Pattern shops, boatyards and technical colleges want moulds, furniture and full-size teaching models almost a metre on a side. Filament makes such parts slow and dear. They need a large-format 3D printer that prints from ordinary plastic pellets.

A small workshop will build ten a year. It has saws, a welding bay, drills, a lathe and a mill with about 1,000 mm of travel. It can send work out, but has no money for tooling.

The printer stands indoors in a fenced bay and runs overnight. A crane sets it down on four M24 eyebolts. The operator fills in pellets from the floor and takes the part out at the front. Neither a power cut nor an emergency stop may let anything drop. Fence, control cabinet and water chiller are separate projects.

| Need | Target or limit |
|---|---|
| Print room | at least 900 x 900 x 900 mm |
| Printed part | up to 100 kg |
| Output | at least 5 kg/h |
| Melt | 270 °C, up to 200 bar |
| Print surface | 100 °C |
| Level travel speed | at least 200 mm/s |
| Sinking of the print surface's edge under a full part | at most 0.6 mm |
| Size without flexible lines (width, depth, height) | 2.2 x 2.0 x 3.0 m |
| Mass | at most 1,200 kg |
| Supply | 400 V three-phase, 11.4 kW connected |
| Also on site | air at 6 bar; water at 20 °C, 3 bar |
| Life of the melt drive's bearings | 20,000 h |
| Height of the pellet filling | at most 1.2 m |
| Emergency stop | ISO 13850, within the operator's reach |
| Build cost | about €45,000 |

## Design

**What the metre-sized part asks for**

A 100 kg part at 5 kg/h takes 20 hours, so the melt drive runs at full load for whole nights. I give each axis 1,000 mm of travel, which leaves room for brims and priming lines round a 900 mm print. Three loads size the machine: the part on the bed, the head's inertia, and the melt's push on the screw. At 200 bar on a 25 mm bore that push is 20 N/mm² x 491 mm² = 9.8 kN.

**Which piece moves where**

A bed that slides front to back sweeps 1,800 mm for a 900 mm print. With 100 mm posts at both ends it fills the 2.0 m depth before there is a buffer or a cable. So the part stays still in plan, and an overhead gantry carries the head.

For height, the gantry could climb or the bed could sink. A climbing gantry lifts about 140 kg on sides 1,420 mm apart, which takes linked screws. A bed on four screws needs four sets of screw, bearings and guides. The cost aim decides for a bed that hangs from the rear wall on two rails and one screw, and leaves the front open. The price is a long overhang.

**A welded frame without a big machine tool**

The frame is S235 tube: 100 x 100 posts, 200 x 100 base beams and 100 x 180 x 8 uprights for the bed. Ten 16 mm tie rods brace its sides, rear and front. Four bosses take the M24 eyebolts.

Rails need straight seats, and a 2.7 m weldment fits no mill here. Sending it out would cost money ten times a year. Instead the bed's rails lie on 3 mm of steel-filled epoxy, cast against a straightedge. The gantry's side beams hang on M6 screws in 11 mm holes, which give 2.5 mm each way. The beams are set true, and their rear seats are then grouted.

**The bed's overhang**

The nozzle's travel is centred 120 mm ahead of the frame's middle, so the bed is too. Its 1,050 mm plate has 25 mm to spare on each side. Its centre stands 818 mm ahead of the lifting screw. With about 173 kg of bed and carrier, taken at that centre, the moment is 273 x 9.81 x 0.818 = 2,190 N m. The guide blocks are 273 mm apart, so each of the four takes 4.0 kN. Size 35 blocks carry tens of kilonewtons.

Three 60 x 80 tubes run forward. The outer two have 6 mm walls and the middle one 4 mm. Without help from the arms below, 981 N at 738 mm sinks their front, at 1,324 mm, by F·a²(3L − a)/6EI = 0.40 mm. With 4 mm walls throughout it would be 0.50 mm, which leaves only 0.1 mm for plate, blocks and uprights.

A 32 x 10 ball screw lifts the bed. Holding takes 2,680 N, and the 400 W servo gives 6,400 N rated through 10:1. A ball screw runs back under load, so the motor has a spring-applied brake.

The plate is 20 mm aluminium over four 1.1 kW mats. It stands on nine levelling rods, and at 120 °C a corner one moves about 1.5 mm. So the centre rod is clamped, two rods slide in slots that point at it, and the other six slide in wide holes.

**Bridge and drives**

The bridge is a 200 x 120 x 8 aluminium box with a 12.7 mm plate in front. The 62 kg head in mid-span bends the box alone by FL³/48EI = 0.02 mm. One drive at one side would turn the bridge at each reversal: 140 kg x 2 m/s² x 0.71 m = 199 N m, on blocks 210 mm apart. I therefore drive both sides by rack and pinion.

At 2 m/s² the bridge and head need 280 N plus friction, against 2 x 570 N rated. The head needs 124 N against 570 N. All three are 400 W motors: with 1 kW ones on the bridge, heaters and motors would take the whole 11.4 kW, and leave nothing for losses and controls. These motors are still generous, and smaller ones are the first saving to look at.

**Melting pellets on a moving head**

A fixed extruder would need a heated hose at 200 bar that flexes all night. I carry the extruder instead. Its 25 mm screw has 30 diameters of flights. At 120 rpm the 2 mm metering channel drags about 3.6 cm³/s, or 11.5 kg/h at 0.9 g/cm³, before losses to flights and back pressure.

I allow 90 N m at the screw. The 1.5 kW servo gives 4.8 x 25 x 0.75 = 90 N m rated and 150 N m peak, so there is no spare in steady running. If the first melt asks for more, the gearbox needs a higher ratio and the screw turns slower. A roller thrust bearing takes the 9.8 kN.

The barrel's axis stands 145 mm ahead of the bridge plate. C-shaped cheeks reach round the gantry's motors, and the top heater passes them at 27 mm, behind a bright sheet shield. Water in the aluminium throat keeps pellets from softening early. Every joint of the melt's way seals on the end face round its bore and has a gap at its shoulder, so the clamping force goes into the seal.

**Pellets from the floor**

A bin on the base beam has its rim 478 mm up. An air jet blows pellets through a hose to the hopper, and a level switch calls for more. The head then carries less than a kilogram of pellets.

**Making ten a year**

No piece made for this machine needs a mould or a foundry. Frame and carrier are sawn and welded. Saddles, carriages, cheeks and throat are milled from 6061. Sheet brackets and cable ways are laser-cut and bent. Die pieces are turned, in 42CrMo4 where they meet melt. The hopper, whose walls slope two ways, is sintered in nylon powder. Rails, racks, ball screw, gearmotors, heaters and the matched screw and barrel are bought.

**Cables, assembly and service**

Ten lines go to the gantry through a chain of 100 mm radius, and six of them on to the head through one of 63 mm. The riser is open and the motors' grommets are split, so a motor's cable can be changed with its plugs on.

The frame is welded, drilled and painted first. Then come the bed's rails and screw, the carrier and bed, the side beams, the bridge, the head with its bench-built extruder, and last the connector and cables. A stuck extruder screw is jacked out downward, by a rod through the hollow spindle.

**Check against the brief**

- Print room: met, with 1,000 x 1,000 mm of travel and 1,004 mm from lowered bed to nozzle, for 900 mm each way.
- Part of 100 kg: met by drive and guides, as worked above.
- Output: to be tested; I expect about 8 kg/h.
- Overnight run: missed. The bin alone lasts some 20 minutes, and a place for a night's pellets is still to be worked out.
- Melt: barrel heaters work at 300 °C and a rupture disc opens at 350 bar; to be tested.
- Print surface: the mats work at 120 °C; 100 °C on top is to be tested.
- Speed: met, 250 mm/s on both level axes for the 200 asked. The motors allow 400 W / 1.3 N m / 10 x 20 mm = 615 mm/s.
- Sinking: about 0.47 mm at the front edge, an estimate to be tested.
- Size: met without the container for a night's run, 1,946 x 1,795 x 2,692 mm within 2.2 x 2.0 x 3.0 m. The pellet hose arches higher, above 2,820 mm.
- Mass: I planned 950 kg. The pieces add up to about 1,069 kg, over my plan but under the limit of 1,200 kg; to be weighed. That leaves 131 kg for the night's container.
- Lifting: met by the eyebolts, as one M24 to DIN 580 takes 1,290 kg at up to 45°, more than the whole machine. The bosses' welds are still to be worked out.
- Supply: not shown yet. By their ratings, heaters 7.1 kW and motors 3.1 kW make 10.2 kW. I allow 80% for motors and their drives, which adds 3.1 / 0.8 - 3.1 = 0.8 kW of losses, and 0.15 kW for the 24 V controls. That makes 11.15 kW of the 11.4 kW, and the 2% to spare hangs on my 80%. The makers' input figures must settle it before release; if they come out higher, the level axes get smaller motors.
- Air and water: the jet and the throat are laid out for these pressures; to be tested.
- Bearing life: about 30,000 h for the thrust bearing at full push, an estimate; the gearmotor's own bearings are still to be confirmed.
- Filling height: met at the bin, 478 mm; the container for a night's run must keep to 1.2 m too.
- Emergency stop: a two-channel button sits 1,650 mm up on the right front post, and the brake must hold the bed, in a power cut too. That takes 2,680 N x 10 mm / (2π x 10) = 0.43 N m at the motor; the brake's rating is to be confirmed, and the function to be tested.
- Cost: not costed; parts and hours must be added up against the €45,000 before release. Cast rail seats, one lifting screw and tool-free processes serve it.

Weak spots:

- The bin holds about 3 litres, some 20 minutes at 5 kg/h, so a night's run needs a larger container feeding it. At 9 litres an hour a 20-hour part takes 180 litres, and a place for that within the size limit must be worked out before release. The model doesn't have this container yet.
- The welded side beams are 1,510 mm long, beyond the mill's travel. Their rail seats are milled in stages and clocked in line; a true seat needs a longer machine. If the first pair's halves don't line up within the rail maker's limits, the beams must be sent out to one.
- A side beam's tube alone bends about 0.3 mm under the bridge. Its pads and rail reduce that by an amount still to be measured.
- The trip points of the limit switches are calculated, and must be measured on the first machine. Only the bed's upper switch can be set; the others sit in fixed holes, which must move if a switch trips at the wrong place.

design.py (build123d, millimetres) builds the pieces and their assembly, and ends with product, the parts list, where each made piece names the folder of its shop programs. Its other words: bodies: what moves as one, the first standing still; joins: how the copies of a body hold; joints: a tree, each at 0 in the pose drawn; stops: copies that meet at the end of a range; couples: gears, screws, belts and cables; cables: drawn only; order: each copy with the way it comes from, and how far; show: about six seconds of the product at work; carries: the load of its use; yearly: how many are made in a year; spec: the ratings, loads, sizes and flows of such a product; drives: what moves each axis; tools: tool points with their payload. Part 1 of 6:

FILE: design.py
"""Large-format pellet printer: a welded frame, an X-Y gantry with a screw extruder, and a bed that sinks along the rear wall."""
from functools import cache
from math import acos, atan2, cos, degrees, hypot, pi, radians, sin, tan

from build123d import *


# ---------------------------------------------------------------- standards
# metric thread: pitch, clearance hole, cap screw's head, its key, counterbore
METRIC = {3: (0.5, 3.4, 5.5, 2.5, 6.5), 4: (0.7, 4.5, 7, 3, 8), 5: (0.8, 5.5, 8.5, 4, 9.5), 6: (1, 6.6, 10, 5, 11), 8: (1.25, 9, 13, 6, 14.5),
          10: (1.5, 11, 16, 8, 17.5), 12: (1.75, 13.5, 18, 10, 20), 16: (2, 17.5, 24, 14, 26), 24: (3, 26, 36, 19, 40)}
COUNTERSUNK = 2.24  # ISO 10642: head across, in diameters
DRILL_POINT = 0.3  # height of a 118 degree point, in diameters
LEAD_IN, CLAMP_GAP, PRESS = 0.5, 0.5, 0.01  # the gap beside a face that must bear alone; what a bearing's seat has over its bore
EDGE_BREAK = 0.3  # taken off the open cut edges of plates, tubes and channels that are too big to tumble
PLATE_1, PLATE_3, PLATE_5, PLATE_6, PLATE_10, PLATE_13 = 1.21, 3.04, 4.76, 6.35, 9.53, 12.7  # stock plate
BEND_R = {PLATE_1: 1.6, PLATE_3: 4}  # inside
# profile rail: width, height, hole pitch, screw, metal under its head; block: width, length, height, hole pattern, thread depth
RAIL_25, BLOCK_25 = (23, 22, 60, 6, 13), (48, 84, 36, 35, 8)
RAIL_35, BLOCK_35 = (34, 29, 80, 8, 17), (70, 112, 48, 50, 12)
MODULE, PINION_TEETH, RACK_TEETH, BACKLASH = 2, 20, 170, 0.1
RACK, RACK_PITCH_LINE, RACK_HOLE_EDGE, RACK_HOLE_PITCH, RACK_SCREW_SEAT = 20, 18, 8, 125, 13  # module 2 rack, 20 x 20
PINION_R = MODULE * PINION_TEETH / 2
PINION_FACE, PINION_LENGTH, PINION_HUB, PINION_BORE = 18, 32, 32, 16
KEY_5, KEY_8 = (5, 5, 3), (8, 7, 4)  # DIN 6885: width, height, depth in the shaft
KEYWAY = 2.3  # depth in the hub for the 5 mm key
BUFFER_D, BUFFER_STUD = 30, 9
DOWEL, DOWEL_LENGTH, DOWEL_TIGHT, DOWEL_FREE = 6, 16, 5.97, 6.03  # ISO 2338, and the reamed holes that grip it and that slide on it
NUT_FLATS, WASHER, WAVE_GAP, BOLT_HEAD = {8: 13, 10: 16, 12: 18}, (10.5, 20, 2), 0.7, 5.3
WIDE_WASHER, FLOAT_HOLE = (6.4, 17, 3), 11  # DIN 6340 on M6: what is screwed to the welded frame can be set 2.5 each way
GROUT, DATUM = 3, (5, 5)  # on the welded frame, seats are cast in steel-filled epoxy; the edge that a rail is pushed against
PROXIMITY, SENSING = 60, 8  # an M12 x 1 switch: its length and its range
PIPE_THREAD, PIPE_CORE = (26.44, 1.814, 14), 24.5  # G3/4: outside, pitch, length; its tap drill
MELT_PORT = (12.7, 1.27, 12)  # 1/2-20 UNF, likewise
EARTH_LUG = (9, 10, 1)  # from its screw to its barrel, height, thickness

# ---------------------------------------------------------------- frame
WIDTH, DEPTH, TOP = 1800, 1700, 2670
POST, DEEP_BEAM, WALL, THIN_WALL, TAPPED_WALL = 100, 200, 4, 3, 6  # a wall is at least as thick as the screws in it, but for those of the hose's clips
POST_X, POST_Y = (WIDTH - POST) / 2, (DEPTH - POST) / 2
SPAN_X, SPAN_Y = WIDTH - 2 * POST, DEPTH - 2 * POST
BASE_Z, CROSSBEAM_Z = 20, 2070  # undersides
BASE_TOP, TOP_BEAM_Z = BASE_Z + DEEP_BEAM, TOP - POST
FOOT_D, FOOT_H, FOOT_PLATE, FOOT_SCREW_SEAT = 130, 46, 20, 18
FOOT_STEP = (POST / 2 - 1, BASE_Z - 1)
POST_Z = FOOT_H + FOOT_PLATE
POST_LENGTH = TOP - PLATE_6 - POST_Z
BOSS_D, BOSS_H = 84, 22
POST_PLATE_W, POST_PLATE_H, POST_PLATE_Z = 220, 320, 1370
UPRIGHT_X, UPRIGHT_DEPTH, UPRIGHT_WALL = 450, 180, 8
UPRIGHT_LENGTH = TOP_BEAM_Z - BASE_TOP
UPRIGHT_FRONT, UPRIGHT_BACK = POST_Y - UPRIGHT_DEPTH / 2, POST_Y + UPRIGHT_DEPTH / 2
LAP, FOOT_LAP, HEAD_LAP = (UPRIGHT_DEPTH - POST) / 2, 100, 50  # welded blocks in place of notches in the uprights
SCREW_BAR_Z = 1425  # carries the top of the Z screw
VENT = 7
ROD_D, ROD_Z = 16, 1395  # the long tie rods cross at this height
SIDE_ROD_X, SIDE_ROD_RISE = (839, 822), 2110
REAR_ROD_Y, REAR_ROD_RISE = (777, 794), 1860
REAR_BAY = SPAN_X / 2 - UPRIGHT_X - POST / 2
FRONT_ROD_Y, FRONT_ROD_RISE, FRONT_ROD_RUN = (-785, -802), 205, 1093
SIDE_ROD_LENGTH, REAR_ROD_LENGTH, FRONT_ROD_LENGTH = hypot(SPAN_Y, SIDE_ROD_RISE), hypot(REAR_BAY, REAR_ROD_RISE), hypot(FRONT_ROD_RUN, FRONT_ROD_RISE)
SIDE_ROD_SLOPE, REAR_ROD_SLOPE, FRONT_ROD_SLOPE = degrees(atan2(SIDE_ROD_RISE, SPAN_Y)), degrees(atan2(REAR_ROD_RISE, REAR_BAY)), degrees(atan2(FRONT_ROD_RISE, FRONT_ROD_RUN))
STOP_BUTTON_Y, STOP_BUTTON_Z, STOP_BUTTON_BOX, STOP_BUTTON_HOLES = -808, 1650, (64, 36, 64), (-40, 40)  # it faces the operator, above the post plate
CONNECTOR_Z, CONNECTOR_BOX, CONNECTOR_HOLES = 520, (96, 40, 240), [(x, z) for x in (-30, 30) for z in (-135, 135)]

# ---------------------------------------------------------------- Y axis
Y_RANGE = (-415, 585)
Y_RAIL_X = 710
SADDLE_W, SADDLE_L, SADDLE_T, Y_BLOCK_Y = 160, 300, 30, 105
Y_BEAM_W, Y_BEAM_H, Y_BEAM_Z, Y_BEAM_REAR = 80, 50, 2082, 770
Y_FLANGE_W, Y_FLANGE_H = 136, 78
Y_FLANGE_HOLES = [(x, z) for x in (-56, 56) for z in (13, 63)]
Y_BEAM_FRONT = -SPAN_Y / 2 + PLATE_10
Y_BEAM_LENGTH, Y_BEAM_MID, Y_BEAM_TOP = Y_BEAM_REAR - Y_BEAM_FRONT, (Y_BEAM_REAR + Y_BEAM_FRONT) / 2, Y_BEAM_Z + Y_BEAM_H
PAD_H, RACK_BACK, LEDGE_W, LEDGE_H = 30, -12.5, 16, 10  # the pad lifts the rail off the beam, and its ledge the rack over the weld
Y_RAIL_LENGTH, Y_RAIL_MID, Y_RAIL_Z = 1440, 30, Y_BEAM_TOP + PAD_H
Y_RACK_MID = Y_RAIL_MID - RACK_HOLE_PITCH / 2
PAD_LENGTH = Y_RAIL_LENGTH / 2  # two to a beam, each within the mill's travel
SEAT_Y, SEAT_LENGTH, SEAT_T = 450, 220, 12  # seat and strut carry the rear of a Y beam
SEAT_HOLES, SEAT_Z = [(x, y) for x in (-18, 18) for y in (-90, 90)], Y_BEAM_Z - GROUT
STRUT_W, STRUT_H, STRUT_ANGLE = 60, 100, 45
STRUT_LENGTH = (Y_RAIL_X + Y_BEAM_W / 2 - UPRIGHT_X) / sin(radians(STRUT_ANGLE))
Y_BUFFER_Z = Y_RAIL_Z + BLOCK_25[2] + SADDLE_T / 2
Y_STOP_W, Y_STOP_H, Y_BUFFER, Y_STOP_SCREW = 88, 106, (0, Y_BUFFER_Z - Y_BEAM_TOP), (0, 20)
SHORT_BUFFER, X_BUFFER_LENGTH = 15, 45
BUFFER_BLOCK, BUFFER_BLOCK_Z = (40, 140), Y_BEAM_Z + 8  # on the beam's outer wall; its buffer meets the saddle
Y_SWITCH_Z, Y_SWITCH_BEYOND = 2110, 22  # on that wall too: the bridge plate passes over them, and trips them as a buffer gives
Y_SWITCH_HEAD = 10  # their raised heads stand close under the plate's narrow edge

# ---------------------------------------------------------------- bridge; its origin: the plate's face, level with the saddles' tops
BRIDGE_Y, BRIDGE_Z = -60, Y_RAIL_Z + BLOCK_25[2] + SADDLE_T
BRIDGE_W, BRIDGE_BOTTOM, BRIDGE_TOP = 1656, -80, 282
WINDOW_PLAY, THROAT_X = 3, (672, 738)  # where saddle, rail and rack pass the plate
BOX_LENGTH, BOX_DEPTH, BOX_H, BOX_WALL, BOX_R, ACCESS = 1600, 120, 200, 8, 4, 15
BOX_SCREWS = [(s * x, z) for s in (-1, 1) for x in (90, 290, 510) for z in (32, 110)]
SADDLE_SCREWS, SADDLE_DOWEL = [(x, y) for x in (-60, 45) for y in (-20, 20)], 45  # x outward from the rail
Y_GEARBOX_W, Y_GEARBOX_DEPTH, Y_GEARBOX_H, Y_MOTOR_Z, Y_NOSE = 120, 116, 126, 64, 45
Y_PINION_X, Y_PINION_Y = Y_RAIL_X + RACK_BACK - RACK_PITCH_LINE - PINION_R, BRIDGE_Y - Y_GEARBOX_DEPTH / 2
Y_SWITCH_Y = [BRIDGE_Y + PLATE_13 / 2 + end + way * Y_SWITCH_BEYOND for end, way in zip(Y_RANGE, (-1, 1))]
Y_GEARBOX_HOLES = [(x, Y_MOTOR_Z + z) for x in (-45, 45) for z in (-40, 40)]
Y_MOTOR, HYPOID_OFFSET = (70, 123), 11
X_RANGE = (-455, 545)
X_UPPER_RAIL, X_LOWER_RAIL = (1490, 166), (1240, -26)  # length, height
X_RACK_Z = 194  # the rack over the upper rail
X_STOP_X, X_STOP_DEPTH, X_STOP_Z, X_STOP_SCREWS = 750, 90, (44, 162), (67, 127, 149)
X_SWITCH_Z, X_SWITCH_GAP, X_SWITCH_BEYOND = -60, 4, 4  # in the plate: the lower carriage passes in front of them, and trips them as a buffer gives

# ---------------------------------------------------------------- head; its origin: the screw's axis, at the throat's underside
HEAD_X, HEAD_Y, HEAD_Z = -45, -205, 2360
CARRIAGE_T = 16
CARRIAGE_BACK = BRIDGE_Y - BLOCK_25[2] - HEAD_Y
CARRIAGE_FACE = CARRIAGE_BACK - CARRIAGE_T
UPPER_W, UPPER_Z, UPPER_BLOCK_X = 410, (4, 154), 150
LOWER_W, LOWER_Z, LOWER_BLOCK_X = 194, (-201, -134), 54  # it passes under the Y gearboxes while a buffer gives
X_SWITCHES = [(HEAD_X + end + way * (LOWER_W / 2 + X_SWITCH_BEYOND), X_SWITCH_Z) for end, way in zip(X_RANGE, (-1, 1))]
UPPER_RAIL_Z, LOWER_RAIL_Z = BRIDGE_Z + X_UPPER_RAIL[1] - HEAD_Z, BRIDGE_Z + X_LOWER_RAIL[1] - HEAD_Z
X_DRIVE = (-150, BRIDGE_Z + X_RACK_Z + RACK_PITCH_LINE + PINION_R - HEAD_Z)
X_GEARBOX, X_MOTOR, X_PILOT, X_DRIVE_HOLES = 48, (100, 85), 50, 80
X_BUFFER_Z = 14
NOTCH_Y, NOTCH_R = 23, 10  # the cheeks reach round the Y motors
LEFT_CHEEK, RIGHT_CHEEK = (-97, -77, -40, 158), (50, 66, -57, 100)  # from x, to x, front, top
UPPER_CHEEK_SCREWS, LOWER_CHEEK_SCREWS = (25, 80), (-186, -146)
LEFT_THROAT_SCREWS = [(y, z) for y in (-25, 55) for z in (18, 52)]
RIGHT_THROAT_SCREWS = [(y, z) for y in (-46, 46) for z in (12, 62)]
THROAT_FRONT, THROAT_H, AIR_GAP, SPINDLE_RECESS = -60, 100, (44, 6), (46, 2)  # the inside of the extruder
FEED_W, FEED_R, FEED_FRONT, FEED_STEPS = 43, 10, 12, ((87, 45), (48, 13))  # the pocket for the hopper's neck: each step's rear and floor
WATER_BORE, WATER_Z, WATER_X, WATER_FRONT, WATER_PORTS, WATER_THREAD = 10.5, 34, 39, -42, (58, 35), (12, 1.5, 10)  # in, once round the feed, and out
HOUSING_H, HOUSING_SCREWS, HOUSING_DOWELS = 58, [(x, y) for x in (-50, 36) for y in (-45, 45)], [(-62, 0), (40, 0)]
HOUSING_SLOT, CARRIAGE_NOTCH = 33, (52, 114)  # where the hopper's neck passes: the slot's floor; the notch's width and floor
E_GEARBOX_W, E_GEARBOX_DEPTH, E_GEARBOX_H, E_PILOT = 188, 134, 116, (60, 3)
E_GEARBOX_Z = THROAT_H + HOUSING_H
E_GEARBOX_TOP = E_GEARBOX_Z + E_GEARBOX_H
E_GEARBOX_SCREWS = [(x, y) for x in (-30, 72) for y in (-56, 56)]
WORM_X, WORM_Z, E_MOTOR = -63, 60, (120, 175)
YOKE_W, YOKE_T, YOKE_Y, YOKE_Z, YOKE_PLAY, YOKE_SCREWS = 304, 16, -2, (166, 290), 6, (-70, 70)
TAB_W, TAB_DEPTH, TAB_T, TAB_Z, TAB_SCREWS = 100, 30, 14, 234, (-42, 42)
SCREW_D, SCREW_PLAY, SCREW_LEAD, FLIGHT, FEED_ROOT, METER_ROOT, HEXAGON, SOCKET_DEPTH = 25, 0.2, 25, 3, 14, 21, 17, 26
BEARING_6006, BEARING_81206, BEARING_204 = (30, 55, 13), (30, 52, 16), (20, 47, 14)  # bore, outside, width
COLLAR_D, COLLAR_H, SPINDLE_D, SPINDLE_LENGTH, SPINDLE_KEY, JACK_BORE, JACK_THREAD = 50, 12, 25, 168, (90, 50), 8.5, 20
BARREL_D, BARREL_END, BARREL_FLANGE, BARREL_BOLTS, MICA_T, SLEEVE_D = 60, -702, (84, 14), 64, 6, 34  # its flange and feed sleeve
BARREL_THREAD, NOZZLE_THREAD, FINE_PITCH = 56, 30, 2
RELIEF_W, RELIEF_DEPTH, SLIP = 4, 1.5, 0.04
PORT_W, PORT_Z, FEED_SLOPE = 22, (15, 69), 55
GAUGE_Z, TRANSDUCER_TURN, RUPTURE_TURN, TRANSDUCER_LENGTH = -660, 50, 130, 92  # behind the barrel
DIE_D, ADAPTER_D, FLANGE_H, ADAPTER_H, DIE_CIRCLE, DIE_PILOT, MELT_BORE = 117, 107, 32, 30, 90, (50, 3), 10
NOZZLE_D, NOZZLE_LENGTH, NOZZLE_SPIGOT, TIP_AF, TIP_HEX, TIP_CONE, ORIFICE = 44, 115, 16, 19, 6, 10, 4
TIP_THREAD, TIP_NOSE, TIP_POCKET, TIP_TAPPED = 14, 13.4, (14, 23), 17  # the nose seals on the pocket's flat floor
NOZZLE_Z = BARREL_END - ADAPTER_H
TIP_Z = NOZZLE_Z - NOZZLE_LENGTH
HEATER_D, HEATER_LENGTH, NOZZLE_HEATER_D, NOZZLE_HEATER_LENGTH, BAND_TERMINAL = 72, 105, 54, 110, (14, 14, 22)
HEATERS = [(-76, 30), (-213, 50), (-346, 50), (-472, 50), (-598, 25)]  # middle, the way that the terminal faces
DIE_HEATER, DIE_HEATER_LENGTH, NOZZLE_HEATER = (BARREL_END - ADAPTER_H / 2, 25), 28, (TIP_Z + NOZZLE_HEATER_LENGTH / 2, 25)
THERMOCOUPLES, NOZZLE_PROBE, PROBE_THREAD = (-144, -409, -535), TIP_Z + 32, 9
SHIELD_Y, SHIELD, SHIELD_HOLES = 44, (19, (131, 0), 96), [(-20, 56), (20, 56)]  # between the top band and the Y motors
JUNCTION_W, JUNCTION_DEPTH, JUNCTION_H, JUNCTION_WALL, JUNCTION_R, JUNCTION_Z = 160, 80, 234, 5, 3, -26
JUNCTION_X, JUNCTION_Y = RIGHT_CHEEK[1] + JUNCTION_W / 2, RIGHT_CHEEK[2] + JUNCTION_DEPTH / 2
JUNCTION_BACK, JUNCTION_FLOOR = JUNCTION_Y + JUNCTION_DEPTH / 2, JUNCTION_Z - JUNCTION_H / 2 - PLATE_5
JUNCTION_SCREWS, JUNCTION_WINDOW = [(-32, -125), (-32, 40)], (132, 216)
COVER_SCREWS = [(JUNCTION_X + x, JUNCTION_Z + z) for x in (-69, 69) for z in (-110, 110)]
BOARD_L, BOARD_W, BOARD_T, SPACER, BOARD_AT = 104, 60, 1.6, 8, (116, -45)
BOARD_HOLES = [(u, v) for u in (-47, 47) for v in (-25, 25)]
HOPPER_WALL, HOPPER_PLAY, HOPPER_SLOPE, HOPPER_FRONT, HOPPER_Z = 3, 0.5, 65, 68.5, (160, 195, 262)  # behind the gearbox; its funnel's foot, waist and rim
HOPPER_EAR, HOPPER_SCREWS, LID_SCREWS, LID_LUG = (5, 16), [(-33, 116), (55, 116)], [(72, 76), (72, 157), (8, 118)], (16, 11, 12)
INSERT_D, INSERT = 5.6, 8  # a heat-set insert for M4
HOSE_BORE, HOSE_AT, SPIGOT_END, CUFF = 25, (115, 242), 100, (34, 30)
LID_VENTS, VENT_SLOT = [(19 + 3.5 * k, 118) for k in range(13)], (1.5, 80)
LEVEL_SWITCH, LEVEL_AT = (30, 20, 8), (90, 205)

# ---------------------------------------------------------------- Z axis and bed; the bed's origin: the back plate's face, level with the carrier's top
Z_RANGE = (-987, 13)  # at its top the bed is 4 under the cold nozzle, and 1 under the hot one
Z_RAIL_LENGTH, Z_RAIL_MID = 1400, 914
BACK_W, BACK_T, BACK_Z = 1010, 25, (-235, 170)
BED_Y, BED_Z = UPRIGHT_FRONT - GROUT - BLOCK_35[2] - BACK_T, 1415
Z_BLOCK_Z = (-149, 124)
Z_STOP_W, Z_STOP_H, Z_STOP_LENGTH, Z_STOP_X, Z_STOP_SCREWS = 40, 40, 80, 468, [(-11, 10), (11, 10)]
BOLT_GAP, Z_SWITCH_X, Z_TRIP, TOP_STOP_SCREWS = 18, 32, 0.5, [(-11, 0), (11, 0)]  # the top switch trips this much before the stop bolts
Z_STOP_Z = (BED_Z + BACK_Z[0] + Z_RANGE[0] - SHORT_BUFFER - Z_STOP_H / 2, BED_Z + BACK_Z[1] + Z_RANGE[1] + BOLT_GAP + Z_STOP_H / 2)
Z_STOP_REACH = BED_Y + BACK_T / 2 - UPRIGHT_FRONT
Z_SCREW_D, Z_LEAD, Z_SUPPORT_W, Z_SUPPORT_DEPTH = 32, 10, 80, 72
MOUNT_BACK = SPAN_Y / 2 - GROUT
Z_SCREW_Y = MOUNT_BACK - PLATE_13 - Z_SUPPORT_DEPTH / 2
FIXED_Z, FIXED_H, FIXED_FLOOR, COVER_D, COVER_H, COVER_CIRCLE = 245, 55, 17, 66, 10, 55
FIXED_SCREWS = [(x, z) for x in (-30, 30) for z in (11, 33)]
FLOATING_Z, FLOATING_H, FLOATING_BORE, FLOATING_BEARING, FLOATING_SCREWS = 1555, 35, 28, 9, [(-30, 17), (30, 17)]
Z_GEARBOX_W, Z_GEARBOX_Z, Z_GEARBOX_H, Z_MOTOR = 84, 107, 94, (70, 153)
Z_GEARBOX_HOLES = [(x, z) for x in (-32, 32) for z in (10, 84)]
COUPLING_D, COUPLING_Z, COUPLING_GAP, Z_JOURNAL, Z_KEY = 40, (204, 244), 2, 14, 16
FOOT_MOUNT_W, FOOT_MOUNT_Z, FOOT_MOUNT_HOLES = (172, 100), (94, 214), [(x, z) for x in (-74, -54, 54, 74) for z in (107, 201)]
HEAD_MOUNT_Z, HEAD_MOUNT_HOLES = SCREW_BAR_Z - 24, [(x, SCREW_BAR_Z + z) for x in (-27, 27) for z in (-8, 32)]
BALL_NUT_D, BALL_NUT_FLANGE, BALL_NUT_FLATS, BALL_NUT_CIRCLE, BALL_NUT_LENGTH, BALL_NUT_T = 50, 80, 62, 65, 90, 14  # DIN 69051, 32 x 10
BALL_NUT_HOLES = [(BALL_NUT_CIRCLE / 2 * cos(radians(a)), BALL_NUT_CIRCLE / 2 * sin(radians(a))) for a in (-45, 0, 45, 135, 180, 225)]
BRACKET_W, BRACKET_H, BRACKET_REAR, BRACKET_Z = 114, 50, 34, -85
BRACKET_SCREWS = [(x, z) for x in (-46, 46) for z in (12, 38)]
BED_MID = HEAD_Y + sum(Y_RANGE) / 2  # bed and carrier's front stand ahead of the frame's middle, centred under the nozzle's travel, which the uprights end
CARRIER_W, TUBE_W, TUBE_H, CARRIER_FRONT, FLANGE_T = 980, 60, 80, BED_MID - 586, 16
SIDE_TUBE_WALL = 6  # the two outer tubes carry the bed's overhang
TUBE_X = (-(CARRIER_W - TUBE_W) / 2, 0, (CARRIER_W - TUBE_W) / 2)
TUBE_LENGTH = BED_Y - FLANGE_T - CARRIER_FRONT - TUBE_W
FLANGE_SCREWS, FLANGE_DOWELS = [(x, z) for x in (-400, -120, 120, 400) for z in (-60, -20)], [(x, -TUBE_H / 2) for x in (-190, 190)]
ARM_LENGTH, ARM_TIP, HEEL_W, HEEL_DEPTH, HEEL_H = 490, 4, 21, 47, 140
HEEL_X = BACK_W / 2 - HEEL_W / 2
HEEL_BACK_SCREWS, HEEL_SIDE_SCREWS = (20, 125), (55, 95)
BED, BED_T, BED_TOP, MAT, MAT_T, MAT_AT, INSULATION, INSULATION_T = 1050, 20, 1480, 420, 3, 230, 1080, 25
INSULATION_TOP = BED_TOP - BED_T - MAT_T
STUDS = [(x, y) for x in TUBE_X for y in (-440, 0, 440)]  # from the bed plate's middle
STUD_LENGTH, STUD_THREAD, SLIDE_HOLE, GUIDE_W = 130, 13, 14, 10.1  # at 120 C a corner post moves 1.5 in its hole
MAT_LEADS = [(i * MAT_AT, j * MAT_AT) for i in (-1, 1) for j in (-1, 1)]
TERMINAL_X, TERMINAL_BOX, TERMINAL_HOLES = 300, (120, 60, 60), (-70, 70)
SWITCH, SWITCH_HOLES, LOW_SWITCH, TOP_SWITCH = (32, 34, 45), (-14, 14), (-382, 187), (-449, 117)
FLAG, FLAG_LENGTH, FLAG_GAP = 25, 75, 16  # behind the back plate; the buffers are flat before it reaches the low switch
FLAG_AT = (-376, LOW_SWITCH[1] + SWITCH[2] / 2 + FLAG_GAP + FLAG / 2 - BED_Z - Z_RANGE[0])

# ---------------------------------------------------------------- pellet bin; its origin: the middle of its floor
BIN_X, BIN_Y, RISER = 856, -386, (80, 200, 40)
BIN_Z = BASE_TOP + RISER[2] + PLATE_6
BIN_PLATE, BIN, BIN_WALL, BIN_H = 260, 160, 4, 212
BIN_SCREWS = [(x, y) for x in (-25, 15) for y in (-55, 55)]
LANCE, LANCE_H, LANCE_PORT = 50, 264, 22
LANCE_X = (BIN + LANCE) / 2
DRAIN_X, DRAIN_W, DRAIN_STEPS, DRAIN_Z = 16, 80, ((20, 68), (38, 58), (54, 48)), 20
DRAIN_CAP, DRAIN_SCREWS, POKE_HOLE, POKE_AT = (62, 24, 40), (-20, 0), 13, (34, 28)  # behind the cap, a rod clears the outlet
OUTLET_D, OUTLET_X, LINER_H, LINER_COLLAR, LINER_WALL, LINER_PLAY = 32, 57, 136, 3, 2.4, 0.2  # a funnel leads to the lance, and to a bung in the floor
LUG, LUG_AT = (40, 10, 12), (-20, 108)

# ---------------------------------------------------------------- cable ways
POWER, SIGNAL, LEAD, EARTH, WIRE, TUBE, HOSE = 9, 6, 4, 3, 2, 8, 30  # the diameters of cables, of water and air tube, and of the pellet hose
CABLE_HOLE, PLUG_HOLE, CABLE_PITCH, WAY_Z, AIR_WAY_Z, CLIP_H = 14, 25, 18, 100, 130, 9  # a motor's plug, 22 across, passes the larger hole
GANTRY = (SIGNAL, SIGNAL, POWER, POWER, POWER, POWER, POWER, SIGNAL, TUBE, TUBE)  # side by side, 1 apart: X switches, Y motors, and six for the head
RIBBON = sum(GANTRY) + len(GANTRY) - 1
LANES = [sum(GANTRY[:k]) + k + (d - RIBBON) / 2 for k, d in enumerate(GANTRY)]
RISER_SHEET, RISER_Z, RISER_HOLES, RISER_ROWS = (POST, (25, 25), 1100), 1230, (-500, 0, 500), (UPRIGHT_BACK + 15, UPRIGHT_BACK + 31)  # a sheet: web, legs, length
CHAIN_SIDE, CHAIN_END, CHAIN_BAR, CHAIN_HOLES, CHAIN_LAYER = 7, 40, 5, (-10, 10), 10  # a cable chain: side band, end bracket, crossbar
Y_CHAIN, Y_CHAIN_R, Y_CHAIN_FOOT, Y_CHAIN_HEAD = (RIBBON + 2 * CHAIN_SIDE + 2, 25), 100, 250, 215  # width and height; its brackets' places on frame and bridge
TRAY, TRAY_Y, TRAY_Z, TRAY_HOLES, TRAY_SCREW_Z = (120, (22, 42), 575), 512.5, Y_BEAM_Z + 8, (300, 700), Y_BEAM_TOP - 11
Y_CHAIN_X, Y_CHAIN_Z = Y_RAIL_X - (Y_BEAM_W + TRAY[0]) / 2, TRAY_Z + PLATE_3 + Y_CHAIN[1] / 2
BOX_BACK, SHELF, SHELF_HOLES = PLATE_13 + BOX_DEPTH, (103, (55, 0), 116), [(-35, 38), (35, 38)]
SHELF_Z = Y_CHAIN_Z + 2 * Y_CHAIN_R - Y_CHAIN[1] / 2 - BRIDGE_Z
X_CHAIN, X_CHAIN_R, X_CHAIN_FOOT, X_CHAIN_HEAD, X_CHAIN_LIFT = (45, 30), 63, (100, 155), 94, 2  # it lies on its side on the box beam, with two layers of three
X_CHAIN_Z, X_CHAIN_FRONT = BOX_H + PLATE_3 + X_CHAIN[0] / 2, BRIDGE_Y - HEAD_Y + X_CHAIN_FOOT[1] - 2 * X_CHAIN_R
TROUGH, TROUGH_BACK, TROUGH_HOLES = (164, (25, 0), 1070), 177, [(x, 90) for x in (-450, 0, 450)]
ARM_BACK, ARM_X, ARM_SCREWS = X_CHAIN_FRONT + X_CHAIN[1] / 2 + PLATE_3, 104, (84, 124)  # the arm draws the X chain along
ARM_TOP, ARM_CHAIN_Z = UPPER_Z[1] + PLATE_3, X_CHAIN_Z + X_CHAIN_LIFT + BRIDGE_Z - HEAD_Z
ARM = (ARM_BACK - CARRIAGE_FACE, (75, 0), 60)
Z_MOTOR_INLET, MOTOR_CABLE_X, X_MOTOR_WAY_Z, BUTTON_CABLE_Y = (250, Z_GEARBOX_Z + Z_GEARBOX_H / 2), 345, 138, STOP_BUTTON_Y - 12
BED_CLAMP, BED_CLAMP_PITCH = (838, 920), 20  # the bed's cables hang from it in a loop
HOSE_Y, HOSE_CLIPS, HOSE_TOP_CLIP, HOSE_CLIP_H = -772, (1150, 1800, 2400), TOP - 15, 26
INLET_Z, INLETS = 65, {"level": 111, "earth": 132, "signal": 183, "heaters": 202}  # in the junction box's back
OUTLETS = {"heaters": (88, -36), "probes": (110, -17), "pressure": (132, -26)}  # in its floor
BOARD_PLUGS = {"signal": (36, -10), "level": (36, 5), "pressure": (36, 17), "probes": (-44, 0)}
PROBE, PROBE_PITCH = 16, 7
SLANT_Z, TRAY_BEND, SWITCH_WAY_X, Z_SWITCH_WAY = 1820, (400, 290, 190), 785, 1700  # the gantry's cables leave the upright, and turn round the tray's end
BRIDGE_TURNS, BOX_CLIPS, SWITCH_CLIP_Y = (174, 167, 158, BOX_BACK + CLIP_H), (-180, 0, 200), 100  # four of them turn along the box beam
HEAD_RISES, HEAD_OVER, HEAD_DROP, X_MOTOR_WAY_X = (214, INLETS["heaters"], 150, INLETS["signal"], 172, 161), 205, 62, 251  # six climb over the carriage
STRIP, STRIP_AT, STRIP_HOLES = (36, 37, 60), (192, -30), (-20, 20)
FRAME_EARTH, BRIDGE_EARTH, HEAD_EARTH, JUNCTION_EARTH, CARRIER_EARTH, BED_EARTH = (0, 350), (440, 35), (47, 87), (180, -104), (210, -60), (340, 490)  # M5 screws


# ================================================================ helpers
def on_x(x, points, way=1):
    """Seats at (y, z) on a face that looks along x."""
    return [Location(Plane((x, y, z), z_dir=(way, 0, 0))) for y, z in points]


def on_y(y, points, way=1):
    """Seats at (x, z) on a face that looks along y."""
    return [Location(Plane((x, y, z), z_dir=(0, way, 0))) for x, z in points]


def on_z(z, points, way=1):
    """Seats at (x, y) on a face that looks along z."""
    return [Location(Plane((x, y, z), z_dir=(0, 0, way))) for x, y in points]


def radial(radius, z, turn):
    """A seat on an upright round piece that looks outward."""
    return Rot(Z=turn) * on_x(radius, [(0, z)])[0]


def square(pitch, *centres):
    return [(u + i * pitch / 2, v + j * pitch / 2) for u, v in centres or [(0, 0)] for i in (-1, 1) for j in (-1, 1)]


def circle(diameter, count, start=0):
    return [(diameter / 2 * cos(a), diameter / 2 * sin(a)) for a in (radians(start + 360 * k / count) for k in range(count))]


def row(length, pitch):
    """Hole centres along a rail, symmetric about its middle."""
    count = int((length - 40) // pitch) + 1
    return [pitch * (k - (count - 1) / 2) for k in range(count)]


def block(x0, x1, y0, y1, z0, z1, mode=Mode.ADD):
    with Locations((x0, y0, z0)):
        Box(x1 - x0, y1 - y0, z1 - z0, align=Align.MIN, mode=mode)


def boss(seats, diameter, height):
    with Locations(*seats):
        Cylinder(diameter / 2, height, align=(Align.CENTER, Align.CENTER, Align.MIN))


def bore(seats, diameter, depth):
    with Locations(*seats):
        Cylinder(diameter / 2, depth, align=(Align.CENTER, Align.CENTER, Align.MAX), mode=Mode.SUBTRACT)


def cone(seats, diameter, depth):
    with Locations(*seats):
        Cone(0, diameter / 2, depth, align=(Align.CENTER, Align.CENTER, Align.MAX), mode=Mode.SUBTRACT)


def drilled(seats, diameter, depth):
    """A blind hole that ends in the drill's point."""
    bore(seats, diameter, depth)
    cone([seat * Pos(Z=-depth) for seat in seats], diameter, DRILL_POINT * diameter)


def tapped(seats, size, depth):
    """A blind thread, drilled three pitches deeper."""
    pitch = METRIC[size][0]
    drilled(seats, round(size - pitch + 0.01, 1), depth + 3 * pitch)
    bore(seats, size, depth)


def dowelled(seats, diameter, depth):
    """A blind reamed hole, drilled a little deeper."""
    drilled(seats, DOWEL - 0.2, depth + 2)
    bore(seats, diameter, depth)


def clearance(seats, size, depth, counterbore=0):
    bore(seats, METRIC[size][1], depth)
    if counterbore:
        bore(seats, METRIC[size][4], counterbore)


def countersunk(seats, size, depth):
    clearance(seats, size, depth)
    cone(seats, round(COUNTERSUNK * size, 2), COUNTERSUNK * size / 2)


def lead_in(seats, diameter):
    with Locations(*seats):
        Cone(diameter / 2 - LEAD_IN, diameter / 2 + LEAD_IN, 2 * LEAD_IN, align=(Align.CENTER, Align.CENTER, Align.MAX), mode=Mode.SUBTRACT)


def outline(points, plane=Plane.XZ):
    """A closed sketch; on Plane.XZ it is the half section (radius, z) of a turned piece."""
    with BuildSketch(plane) as sketch:
        with BuildLine():
            Polyline(*points, close=True)
        make_face()
    return sketch.sketch


def hollow_section(plane, width, height, wall, radius=None):
    # a steel tube's corners are as round as its wall is thick
    with BuildSketch(plane) as sketch:
        RectangleRounded(width, height, radius or wall)
        Rectangle(width - 2 * wall, height - 2 * wall, mode=Mode.SUBTRACT)
    return sketch.sketch


def folded(width, legs, length, thickness):
    """Sheet along y about its middle: a web on z = 0 from x = 0 to width, and the legs that stand up at its edges."""
    radius, top = BEND_R[thickness], max(legs)
    x0, x1 = 0 if legs[0] else -top, width if legs[1] else width + top
    with BuildPart() as sheet:
        with BuildSketch(Plane.XZ):
            with Locations(((x0 + x1) / 2, top)):
                RectangleRounded(x1 - x0, 2 * top, radius + thickness)
                RectangleRounded(x1 - x0 - 2 * thickness, 2 * (top - thickness), radius, mode=Mode.SUBTRACT)
            Rectangle(width, top, align=Align.MIN, mode=Mode.INTERSECT)
            for x, leg in zip((0, width), legs):
                with Locations((x, leg or thickness)):
                    Rectangle(width / 2, top, align=(Align.CENTER, Align.MIN), mode=Mode.SUBTRACT)
        extrude(amount=length / 2, both=True)
    return sheet.part


def mitres(length, start, end):
    """Slanted ends on a bar that lies along x from 0 to length."""
    for x, angle, keep in ((0, start, Keep.TOP), (length, end, Keep.BOTTOM)):
        split(bisect_by=Plane((x, 0, 0), z_dir=(cos(radians(angle)), -sin(radians(angle)), 0)), keep=keep)


def keyseat(seat, key, length):
    """A round-ended seat for a parallel key, along the seat's x."""
    with BuildSketch(Plane(seat)) as sketch:
        SlotOverall(length, key[0])
    return sketch.sketch


def key_place(radius, key, z):
    """A key in an upright shaft, on its +x side."""
    return Location(Plane((radius - key[2], 0, z), (0, 0, 1), (1, 0, 0)))


ORIGIN = [Location()]


# ================================================================ frame
def beam(length, width, height, wall):
    """A hollow section along x about its middle, with a vent for the welder in its underside."""
    with BuildPart() as part:
        extrude(hollow_section(Plane.YZ, width, height, wall), length / 2, both=True)
        bore(on_z(-height / 2, [(0, 0)], -1), VENT, wall)
    return part.part


def make_post():
    with BuildPart() as post:
        extrude(hollow_section(Plane.XY, POST, POST, WALL), POST_LENGTH)
    return post.part


def make_button_post():
    with BuildPart() as post:
        add(make_post())
        bore(on_y(-POST / 2, [(STOP_BUTTON_Y + POST_Y, STOP_BUTTON_Z - POST_Z + z) for z in STOP_BUTTON_HOLES], -1), 4, WALL)  # M4 for the stop button
        bore(on_y(-POST / 2, [(HOSE_Y + POST_Y, z - POST_Z) for z in HOSE_CLIPS], -1), 5, WALL)  # M5 for the hose's clips
    return post.part


def make_foot_plate():
    with BuildPart() as plate:
        block(-POST / 2, POST / 2, -POST / 2, POST / 2, 0, FOOT_PLATE)
        bore(on_z(FOOT_PLATE, [(0, 0)]), 16, FOOT_PLATE)  # M16
    return plate.part


def make_foot():
    """The frame is levelled by shims between foot and foot plate."""
    with BuildPart() as foot:
        boss(ORIGIN, FOOT_D, FOOT_H)
        for turn in (0, 90):  # the base beams pass over two steps
            with Locations(Rot(Z=turn)):
                block(FOOT_STEP[0], FOOT_D, -FOOT_D, FOOT_D, FOOT_STEP[1], FOOT_H, Mode.SUBTRACT)
        bore(on_z(0, [(0, 0)], -1), METRIC[16][1], FOOT_H)
        bore(on_z(0, [(0, 0)], -1), METRIC[16][4], FOOT_SCREW_SEAT)
    return foot.part


def make_post_cap():
    with BuildPart() as cap:
        with BuildSketch():
            RectangleRounded(POST, POST, WALL)
            Circle(12, mode=Mode.SUBTRACT)  # the boss's M24 runs on through it
        extrude(amount=PLATE_6)
    return cap.part


def make_lifting_boss():
    with BuildPart() as ring:
        revolve(outline([(12, 0), (BOSS_D / 2, 0), (BOSS_D / 2, BOSS_H - 1), (BOSS_D / 2 - 1, BOSS_H), (15, BOSS_H), (12, BOSS_H - 3)]), Axis.Z)  # M24 for a DIN 580 eye
    return ring.part


def make_post_plate():
    with BuildPart() as plate:
        with BuildSketch():
            RectangleRounded(POST_PLATE_W, POST_PLATE_H, 2)
        extrude(amount=PLATE_10)
    return plate.part


def make_front_base_beam():
    return beam(SPAN_X, POST, DEEP_BEAM, THIN_WALL)


def make_side_base_beam():
    return beam(SPAN_Y, POST, DEEP_BEAM, THIN_WALL)


def make_rear_base_beam():
    middle = BASE_Z + DEEP_BEAM / 2
    with BuildPart() as part:
        add(beam(SPAN_X, POST, DEEP_BEAM, TAPPED_WALL))
        bore(on_y(-POST / 2, [(x, z - middle) for x, z in FOOT_MOUNT_HOLES], -1), 6, TAPPED_WALL)  # M6
        bore(on_y(-POST / 2, [(LOW_SWITCH[0], LOW_SWITCH[1] + z - middle) for z in SWITCH_HOLES], -1), 4, TAPPED_WALL)  # M4
        for (x, z), diameter in ((LOW_SWITCH, CABLE_HOLE), (Z_MOTOR_INLET, PLUG_HOLE)):
            bore(on_y(-POST / 2, [(x, z - middle)], -1), diameter, POST)
    return part.part


def make_crossbeam():
    rise = Y_BEAM_Z - CROSSBEAM_Z - DEEP_BEAM / 2
    with BuildPart() as part:
        add(beam(SPAN_X, POST, DEEP_BEAM, TAPPED_WALL))
        bore(on_y(POST / 2, [(s * Y_RAIL_X + x, rise + z) for s in (-1, 1) for x, z in Y_FLANGE_HOLES]), 6, TAPPED_WALL)  # M6
    return part.part


def make_long_top_beam():
    return beam(SPAN_X, POST, POST, THIN_WALL)


def make_side_top_beam():
    with BuildPart() as part:
        add(beam(SPAN_Y, POST, POST, THIN_WALL))
        bore(on_y(-POST / 2, [(0, HOSE_TOP_CLIP - TOP + POST / 2)], -1), 5, THIN_WALL)  # M5 for the hose's last clip
    return part.part


def make_screw_bar():
    with BuildPart() as part:
        add(beam(2 * UPRIGHT_X - POST, POST, POST, TAPPED_WALL))
        bore(on_y(-POST / 2, [(x, z - SCREW_BAR_Z) for x, z in HEAD_MOUNT_HOLES], -1), 6, TAPPED_WALL)  # M6
    return part.part


def upright(side):
    def lowered(points):
        return [(u, z - BASE_TOP) for u, z in points]

    front = -UPRIGHT_DEPTH / 2
    with BuildPart() as part:
        extrude(hollow_section(Plane.XY, POST, UPRIGHT_DEPTH, UPRIGHT_WALL), UPRIGHT_LENGTH)
        bore(on_y(front, lowered([(0, Z_RAIL_MID + z) for z in row(Z_RAIL_LENGTH, RAIL_35[2])]), -1), 8, UPRIGHT_WALL)  # M8 for a size 35 rail
        bore(on_y(front, lowered([(side * (Z_STOP_X - UPRIGHT_X) + x, Z_STOP_Z[1] + z) for x, z in TOP_STOP_SCREWS]), -1), 8, UPRIGHT_WALL)  # M8
        if side > 0:  # the cables rise behind the right one
            bore(on_y(-front, lowered([(x, CONNECTOR_Z + z) for x, z in CONNECTOR_HOLES] + [(0, RISER_Z + z) for z in RISER_HOLES] + [FRAME_EARTH])), 5, UPRIGHT_WALL)  # M5
            bore(on_x(-POST / 2, lowered([(BED_CLAMP[0] - POST_Y, BED_CLAMP[1])]), -1), 5, UPRIGHT_WALL)  # M5
    return part.part


def make_left_upright():
    return upright(-1)


def make_right_upright():
    return upright(1)


def make_foot_lap():
    with BuildPart() as lap:
        block(-POST / 2, POST / 2, -LAP, 0, -FOOT_LAP, 0)
        tapped(on_y(-LAP, [(s * (Z_STOP_X - UPRIGHT_X) + x, Z_STOP_Z[0] + z - BASE_TOP) for s in (-1, 1) for x, z in Z_STOP_SCREWS], -1), 8, 14)
    return lap.part


def make_head_lap():
    with BuildPart() as lap:
        block(-POST / 2, POST / 2, -LAP, 0, 0, HEAD_LAP)
    return lap.part


def tie_rod(length, start, end):
    with BuildPart() as rod:
        boss(on_x(-100, [(0, 0)]), ROD_D, length + 200)
        mitres(length, start, end)
    return rod.part


def make_side_rod():
    return tie_rod(SIDE_ROD_LENGTH, SIDE_ROD_SLOPE, SIDE_ROD_SLOPE)


def make_rear_rod():
    return tie_rod(REAR_ROD_LENGTH, REAR_ROD_SLOPE, REAR_ROD_SLOPE)


def make_front_rod():
    return tie_rod(FRONT_ROD_LENGTH, -FRONT_ROD_SLOPE, 90 - FRONT_ROD_SLOPE)


def make_strut():
    with BuildPart() as strut:
        extrude(hollow_section(Plane.YZ.offset(-STRUT_W), STRUT_W, STRUT_H, WALL), STRUT_LENGTH + 2 * STRUT_W)
        mitres(STRUT_LENGTH, STRUT_ANGLE, -STRUT_ANGLE)
    return strut.part


def make_beam_seat():
    with BuildPart() as seat:
        block(-Y_BEAM_W / 2, Y_BEAM_W / 2, -SEAT_LENGTH / 2, SEAT_LENGTH / 2, -SEAT_T, 0)
        bore(on_z(0, SEAT_HOLES), FLOAT_HOLE, SEAT_T)
    return seat.part

# ================================================================ Y axis
def make_y_beam():
    """Its seat holes lie alike from both ends, so that one piece serves either side; its inner wall looks to -x."""
    middle = Y_BEAM_Z + Y_BEAM_H / 2
    with BuildPart() as part:
        extrude(hollow_section(Plane.XZ, Y_BEAM_W, Y_BEAM_H, TAPPED_WALL), Y_BEAM_LENGTH / 2, both=True)
        bore(on_z(-Y_BEAM_H / 2, [(x, s * (SEAT_Y + y - Y_BEAM_MID)) for x, y in SEAT_HOLES for s in (-1, 1)], -1), 6, TAPPED_WALL)  # M6
        bore(on_x(-Y_BEAM_W / 2, [(y - Y_BEAM_MID, TRAY_SCREW_Z - middle) for y in TRAY_HOLES], -1), 4, TAPPED_WALL)  # M4
        bore(on_x(Y_BEAM_W / 2, [(y - Y_BEAM_MID, Y_SWITCH_Z + z - middle) for y in Y_SWITCH_Y for z in SWITCH_HOLES]), 4, TAPPED_WALL)  # M4
    return part.part


def make_y_flange():
    with BuildPart() as flange:
        with BuildSketch():
            RectangleRounded(Y_FLANGE_W, Y_FLANGE_H, 2, align=(Align.CENTER, Align.MIN))
        extrude(amount=PLATE_10)
        bore(on_z(PLATE_10, Y_FLANGE_HOLES), FLOAT_HOLE, PLATE_10)
    return flange.part


def make_rail_pad():
    """Outward is +x. The seats and edges of rail and rack are milled after welding; its holes lie alike from both ends."""
    edge, inside = RAIL_25[0] / 2, RACK_BACK - LEDGE_W
    section = [(inside, 0), (edge + DATUM[0], 0), (edge + DATUM[0], PAD_H + DATUM[1]), (edge, PAD_H + DATUM[1]), (edge, PAD_H), (RACK_BACK, PAD_H), (RACK_BACK, LEDGE_H), (inside, LEDGE_H)]
    with BuildPart() as pad:
        extrude(outline(section), PAD_LENGTH / 2, both=True)
        tapped(on_z(PAD_H, [(0, y) for y in row(PAD_LENGTH, RAIL_25[2])]), 6, 14)
        for way in (-1, 1):
            bore(on_z(LEDGE_H, [(RACK_BACK - RACK_HOLE_EDGE, way * (PAD_LENGTH / 2 - RACK_HOLE_PITCH * (k + 0.5))) for k in range(5)]), 6, LEDGE_H)  # M6
            tapped(on_y(way * PAD_LENGTH / 2, [Y_STOP_SCREW], way), 10, 18)
    return pad.part


def make_y_stop():
    with BuildPart() as stop:
        with BuildSketch():
            RectangleRounded(Y_STOP_W, Y_STOP_H, 2, align=(Align.CENTER, Align.MIN))
        extrude(amount=PLATE_10)
        clearance(on_z(PLATE_10, [Y_STOP_SCREW]), 10, PLATE_10)
        bore(on_z(PLATE_10, [Y_BUFFER]), 8, PLATE_10)  # M8
    return stop.part


def make_buffer_block():
    across, height = BUFFER_BLOCK
    with BuildPart() as stop:
        block(-across / 2, across / 2, -across, 0, 0, height)
        tapped(on_y(0, [(0, Y_BUFFER_Z - BUFFER_BLOCK_Z)]), 8, 12)
    return stop.part


def make_cable_riser():
    with BuildPart() as riser:
        add(folded(*RISER_SHEET, PLATE_3))
        clearance(on_z(PLATE_3, [(RISER_SHEET[0] / 2, y) for y in RISER_HOLES]), 5, PLATE_3)
    return riser.part


def make_cable_tray():
    with BuildPart() as tray:
        add(folded(*TRAY, PLATE_3))
        countersunk(on_x(TRAY[0] - PLATE_3, [(y - TRAY_Y, TRAY_SCREW_Z - TRAY_Z) for y in TRAY_HOLES], -1), 4, PLATE_3)
        clearance(on_z(PLATE_3, [(TRAY[0] / 2, Y_CHAIN_FOOT + y - TRAY_Y) for y in CHAIN_HOLES]), 4, PLATE_3)
    return tray.part


def make_saddle():
    """Outward is +x. Bored for the pinion at both ends, so that it serves either side."""
    with BuildPart() as saddle:
        with BuildSketch():
            RectangleRounded(SADDLE_W, SADDLE_L, 2)
        extrude(amount=-SADDLE_T)
        clearance(on_z(0, square(BLOCK_25[3], (0, -Y_BLOCK_Y), (0, Y_BLOCK_Y))), 6, SADDLE_T, counterbore=12)
        tapped(on_z(0, SADDLE_SCREWS), 8, 19)
        dowelled(on_z(0, [(SADDLE_DOWEL, 0)]), DOWEL_TIGHT, DOWEL_LENGTH / 2)
        noses = on_z(0, [(Y_PINION_X - Y_RAIL_X, s * Y_PINION_Y) for s in (-1, 1)])
        bore(noses, Y_NOSE + 1, SADDLE_T)
        lead_in(noses, Y_NOSE + 1)
    return saddle.part


def make_pinion():
    """Module 2, 20 teeth; the same on both sides of Y and on X."""
    base, tip, root = PINION_R * cos(radians(20)), PINION_R + MODULE, PINION_R - 1.25 * MODULE

    def flank(radius):  # half the tooth's angle at that radius
        pressure = acos(min(base / radius, 1))
        return (pi * MODULE / 2 - BACKLASH) / (2 * PINION_R) + tan(radians(20)) - radians(20) - tan(pressure) + pressure

    def polar(radius, angle):
        return radius * cos(angle), radius * sin(angle)

    radii, pitch = [base + (tip - base) * k / 4 for k in range(5)], 2 * pi / PINION_TEETH
    with BuildPart() as pinion:
        with BuildSketch():
            with BuildLine():
                for at in (k * pitch for k in range(PINION_TEETH)):
                    for side in (-1, 1):
                        Line(polar(root, at + side * flank(base)), polar(base, at + side * flank(base)))
                        Spline(*[polar(r, at + side * flank(r)) for r in radii])
                    ThreePointArc(polar(tip, at - flank(tip)), polar(tip, at), polar(tip, at + flank(tip)))
                    ThreePointArc(polar(root, at + flank(base)), polar(root, at + pitch / 2), polar(root, at + pitch - flank(base)))
            make_face()
        extrude(amount=PINION_FACE)
        boss(ORIGIN, PINION_HUB, PINION_LENGTH)
        bore(on_z(PINION_LENGTH, [(0, 0)]), PINION_BORE, PINION_LENGTH)
        lead_in(on_z(PINION_LENGTH, [(0, 0)]), PINION_BORE)
        block(0, PINION_BORE / 2 + KEYWAY, -KEY_5[0] / 2, KEY_5[0] / 2, 0, PINION_LENGTH, Mode.SUBTRACT)
        bore(on_y(PINION_HUB / 2, [(0, (PINION_FACE + PINION_LENGTH) / 2)]), 5, PINION_HUB / 2)  # M5 set screw
    return pinion.part


# ================================================================ bridge
Y_GEARBOX_SCREWS = [(s * Y_PINION_X + x, z) for s in (-1, 1) for x, z in Y_GEARBOX_HOLES]
X_STOP_HOLES = [(s * (X_STOP_X + PLATE_10 / 2), z) for s in (-1, 1) for z in X_STOP_SCREWS]
MOTOR_CABLE_HOLES = [(s * MOTOR_CABLE_X, Y_MOTOR_Z) for s in (-1, 1)]
SADDLE_BOLTS = [(s * (Y_RAIL_X + x), y - BRIDGE_Y) for s in (-1, 1) for x, y in SADDLE_SCREWS]
SADDLE_DOWELS = [(s * (Y_RAIL_X + SADDLE_DOWEL), -BRIDGE_Y) for s in (-1, 1)]
X_RACK_MID = X_DRIVE[0]
SHELF_SCREWS = [(Y_CHAIN_X + x, SHELF_Z - z) for x, z in SHELF_HOLES]
RACK_HOLES = [RACK_HOLE_PITCH * k for k in range(-4, 5)]


def make_bridge_plate():
    with BuildPart() as plate:
        with BuildSketch(Plane.XZ):
            with Locations((0, BRIDGE_BOTTOM)):
                Rectangle(BRIDGE_W, BRIDGE_TOP - BRIDGE_BOTTOM, align=(Align.CENTER, Align.MIN))
            for side in (-1, 1):
                with Locations((side * Y_RAIL_X, -SADDLE_T / 2)):
                    RectangleRounded(SADDLE_W + 2 * WINDOW_PLAY, SADDLE_T + 2 * WINDOW_PLAY, WINDOW_PLAY, mode=Mode.SUBTRACT)
                with Locations((side * sum(THROAT_X) / 2, BRIDGE_BOTTOM)):
                    Rectangle(THROAT_X[1] - THROAT_X[0], -2 * BRIDGE_BOTTOM - SADDLE_T, mode=Mode.SUBTRACT)
        extrude(amount=-PLATE_13)
        for length, z in (X_UPPER_RAIL, X_LOWER_RAIL):
            bore(on_y(0, [(x, z) for x in row(length, RAIL_25[2])], -1), 6, PLATE_13)  # M6 for size 25 rails
        bore(on_y(0, [(X_RACK_MID + x, X_RACK_Z + RACK_HOLE_EDGE) for x in RACK_HOLES], -1), 6, PLATE_13)  # M6
        bore(on_y(0, BOX_SCREWS, -1), 8, PLATE_13)  # M8
        bore(on_y(0, [BRIDGE_EARTH], -1), 5, PLATE_13)  # M5
        clearance(on_y(0, Y_GEARBOX_SCREWS, -1), 8, PLATE_13)
        clearance(on_y(0, X_STOP_HOLES, -1), 5, PLATE_13)
        bore(on_y(0, MOTOR_CABLE_HOLES, -1), PLUG_HOLE, PLATE_13)
        bore(on_y(0, X_SWITCHES, -1), 12, PLATE_13)  # M12 x 1
    return plate.part


def make_box_beam():
    with BuildPart() as box:
        extrude(hollow_section(Plane.YZ.shift_origin((0, BOX_BACK - BOX_DEPTH / 2, BOX_H / 2)), BOX_DEPTH, BOX_H, BOX_WALL, BOX_R), BOX_LENGTH / 2, both=True)
        clearance(on_y(PLATE_13, BOX_SCREWS + Y_GEARBOX_SCREWS, -1), 8, BOX_WALL)
        clearance(on_y(PLATE_13, X_STOP_HOLES, -1), 5, BOX_WALL)
        bore(on_y(PLATE_13, MOTOR_CABLE_HOLES, -1), PLUG_HOLE, BOX_DEPTH)
        clearance(on_z(0, SADDLE_BOLTS, -1), 8, BOX_WALL)
        bore(on_z(0, SADDLE_DOWELS, -1), DOWEL_FREE, BOX_WALL)
        bore(on_y(BOX_BACK, BOX_SCREWS + Y_GEARBOX_SCREWS + X_STOP_HOLES), ACCESS, BOX_WALL)  # the driver reaches each screw through the far wall
        bore(on_z(BOX_H, SADDLE_BOLTS), ACCESS, BOX_WALL)
        bore(on_y(BOX_BACK, SHELF_SCREWS), 6, BOX_WALL)  # M6
        bore(on_z(BOX_H, TROUGH_HOLES), 4, BOX_WALL)  # M4
    return box.part


def make_x_stop():
    """Flat in x and y: x runs forward from the bridge plate, y upward."""
    with BuildPart() as stop:
        block(0, X_STOP_DEPTH, *X_STOP_Z, 0, PLATE_10)
        tapped(on_x(0, [(z, PLATE_10 / 2) for z in X_STOP_SCREWS], -1), 5, 12)
    return stop.part


def make_chain_shelf():
    """It carries the Y chain's moving end behind the box beam."""
    with BuildPart() as shelf:
        add(folded(*SHELF, PLATE_3))
        clearance(on_x(PLATE_3, SHELF_HOLES), 6, PLATE_3)
        clearance(on_z(PLATE_3, [(Y_CHAIN_HEAD + x - BOX_BACK, 0) for x in CHAIN_HOLES]), 4, PLATE_3)
    return shelf.part


def make_chain_trough():
    """The X chain slides in it; the bridge plate is its front wall."""
    with BuildPart() as trough:
        add(folded(*TROUGH, PLATE_3))
        countersunk(on_z(PLATE_3, [(TROUGH_BACK - y, x) for x, y in TROUGH_HOLES]), 4, PLATE_3)
        clearance(on_z(PLATE_3, [(TROUGH_BACK - X_CHAIN_FOOT[1], X_CHAIN_FOOT[0] + x) for x in CHAIN_HOLES]), 4, PLATE_3)
    return trough.part


# ================================================================ head
CHEEK_X = [(c[0] + c[1]) / 2 for c in (LEFT_CHEEK, RIGHT_CHEEK)]
UPPER_BLOCKS = [(s * UPPER_BLOCK_X, UPPER_RAIL_Z) for s in (-1, 1)]
LOWER_BLOCKS = [(s * LOWER_BLOCK_X, LOWER_RAIL_Z) for s in (-1, 1)]
CARRIAGE_MID = CARRIAGE_FACE + CARRIAGE_T / 2
BOARD_SEATS = [(BOARD_AT[0] - v, BOARD_AT[1] + u) for u, v in BOARD_HOLES]
CHEEK_WATER = [(y, WATER_Z) for y in WATER_PORTS]
WATER_PLUGS = on_y(THROAT_FRONT, [(-WATER_X, WATER_Z), (WATER_X, WATER_Z)], -1) + on_x(LEFT_CHEEK[1], [(WATER_FRONT, WATER_Z)], -1)
WATER_FITTINGS = on_x(RIGHT_CHEEK[0], CHEEK_WATER)
WATER_DEPTHS = [*(y - THROAT_FRONT for y in WATER_PORTS), WATER_X - LEFT_CHEEK[1], RIGHT_CHEEK[0] + WATER_X, RIGHT_CHEEK[0] - WATER_X + 3]


def carriage_notch():
    with BuildSketch(Plane.XZ.offset(-CARRIAGE_FACE)) as sketch:
        with Locations((0, CARRIAGE_NOTCH[1])):
            RectangleRounded(CARRIAGE_NOTCH[0], UPPER_Z[1] - CARRIAGE_NOTCH[1] + 2 * NOTCH_R, NOTCH_R, align=(Align.CENTER, Align.MIN))
    return sketch.sketch


def make_upper_carriage():
    with BuildPart() as plate:
        block(-UPPER_W / 2, UPPER_W / 2, CARRIAGE_FACE, CARRIAGE_BACK, *UPPER_Z)
        extrude(carriage_notch(), -CARRIAGE_T, mode=Mode.SUBTRACT)
        clearance(on_y(CARRIAGE_FACE, square(BLOCK_25[3], *UPPER_BLOCKS), -1), 6, CARRIAGE_T, counterbore=7)
        clearance(on_y(CARRIAGE_BACK, [(x, z) for x in CHEEK_X for z in UPPER_CHEEK_SCREWS]), 8, CARRIAGE_T, counterbore=9)
        bore(on_y(CARRIAGE_FACE, square(X_DRIVE_HOLES, X_DRIVE), -1), 6, CARRIAGE_T)  # M6
        bore(on_y(CARRIAGE_FACE, [X_DRIVE], -1), X_PILOT, CARRIAGE_T)
        lead_in(on_y(CARRIAGE_FACE, [X_DRIVE], -1), X_PILOT)
        tapped(on_z(UPPER_Z[1], [(x, CARRIAGE_MID) for x in ARM_SCREWS]), 5, 13)
        for way in (-1, 1):
            tapped(on_x(way * UPPER_W / 2, [(CARRIAGE_MID, X_BUFFER_Z)], way), 8, 12)
    return plate.part
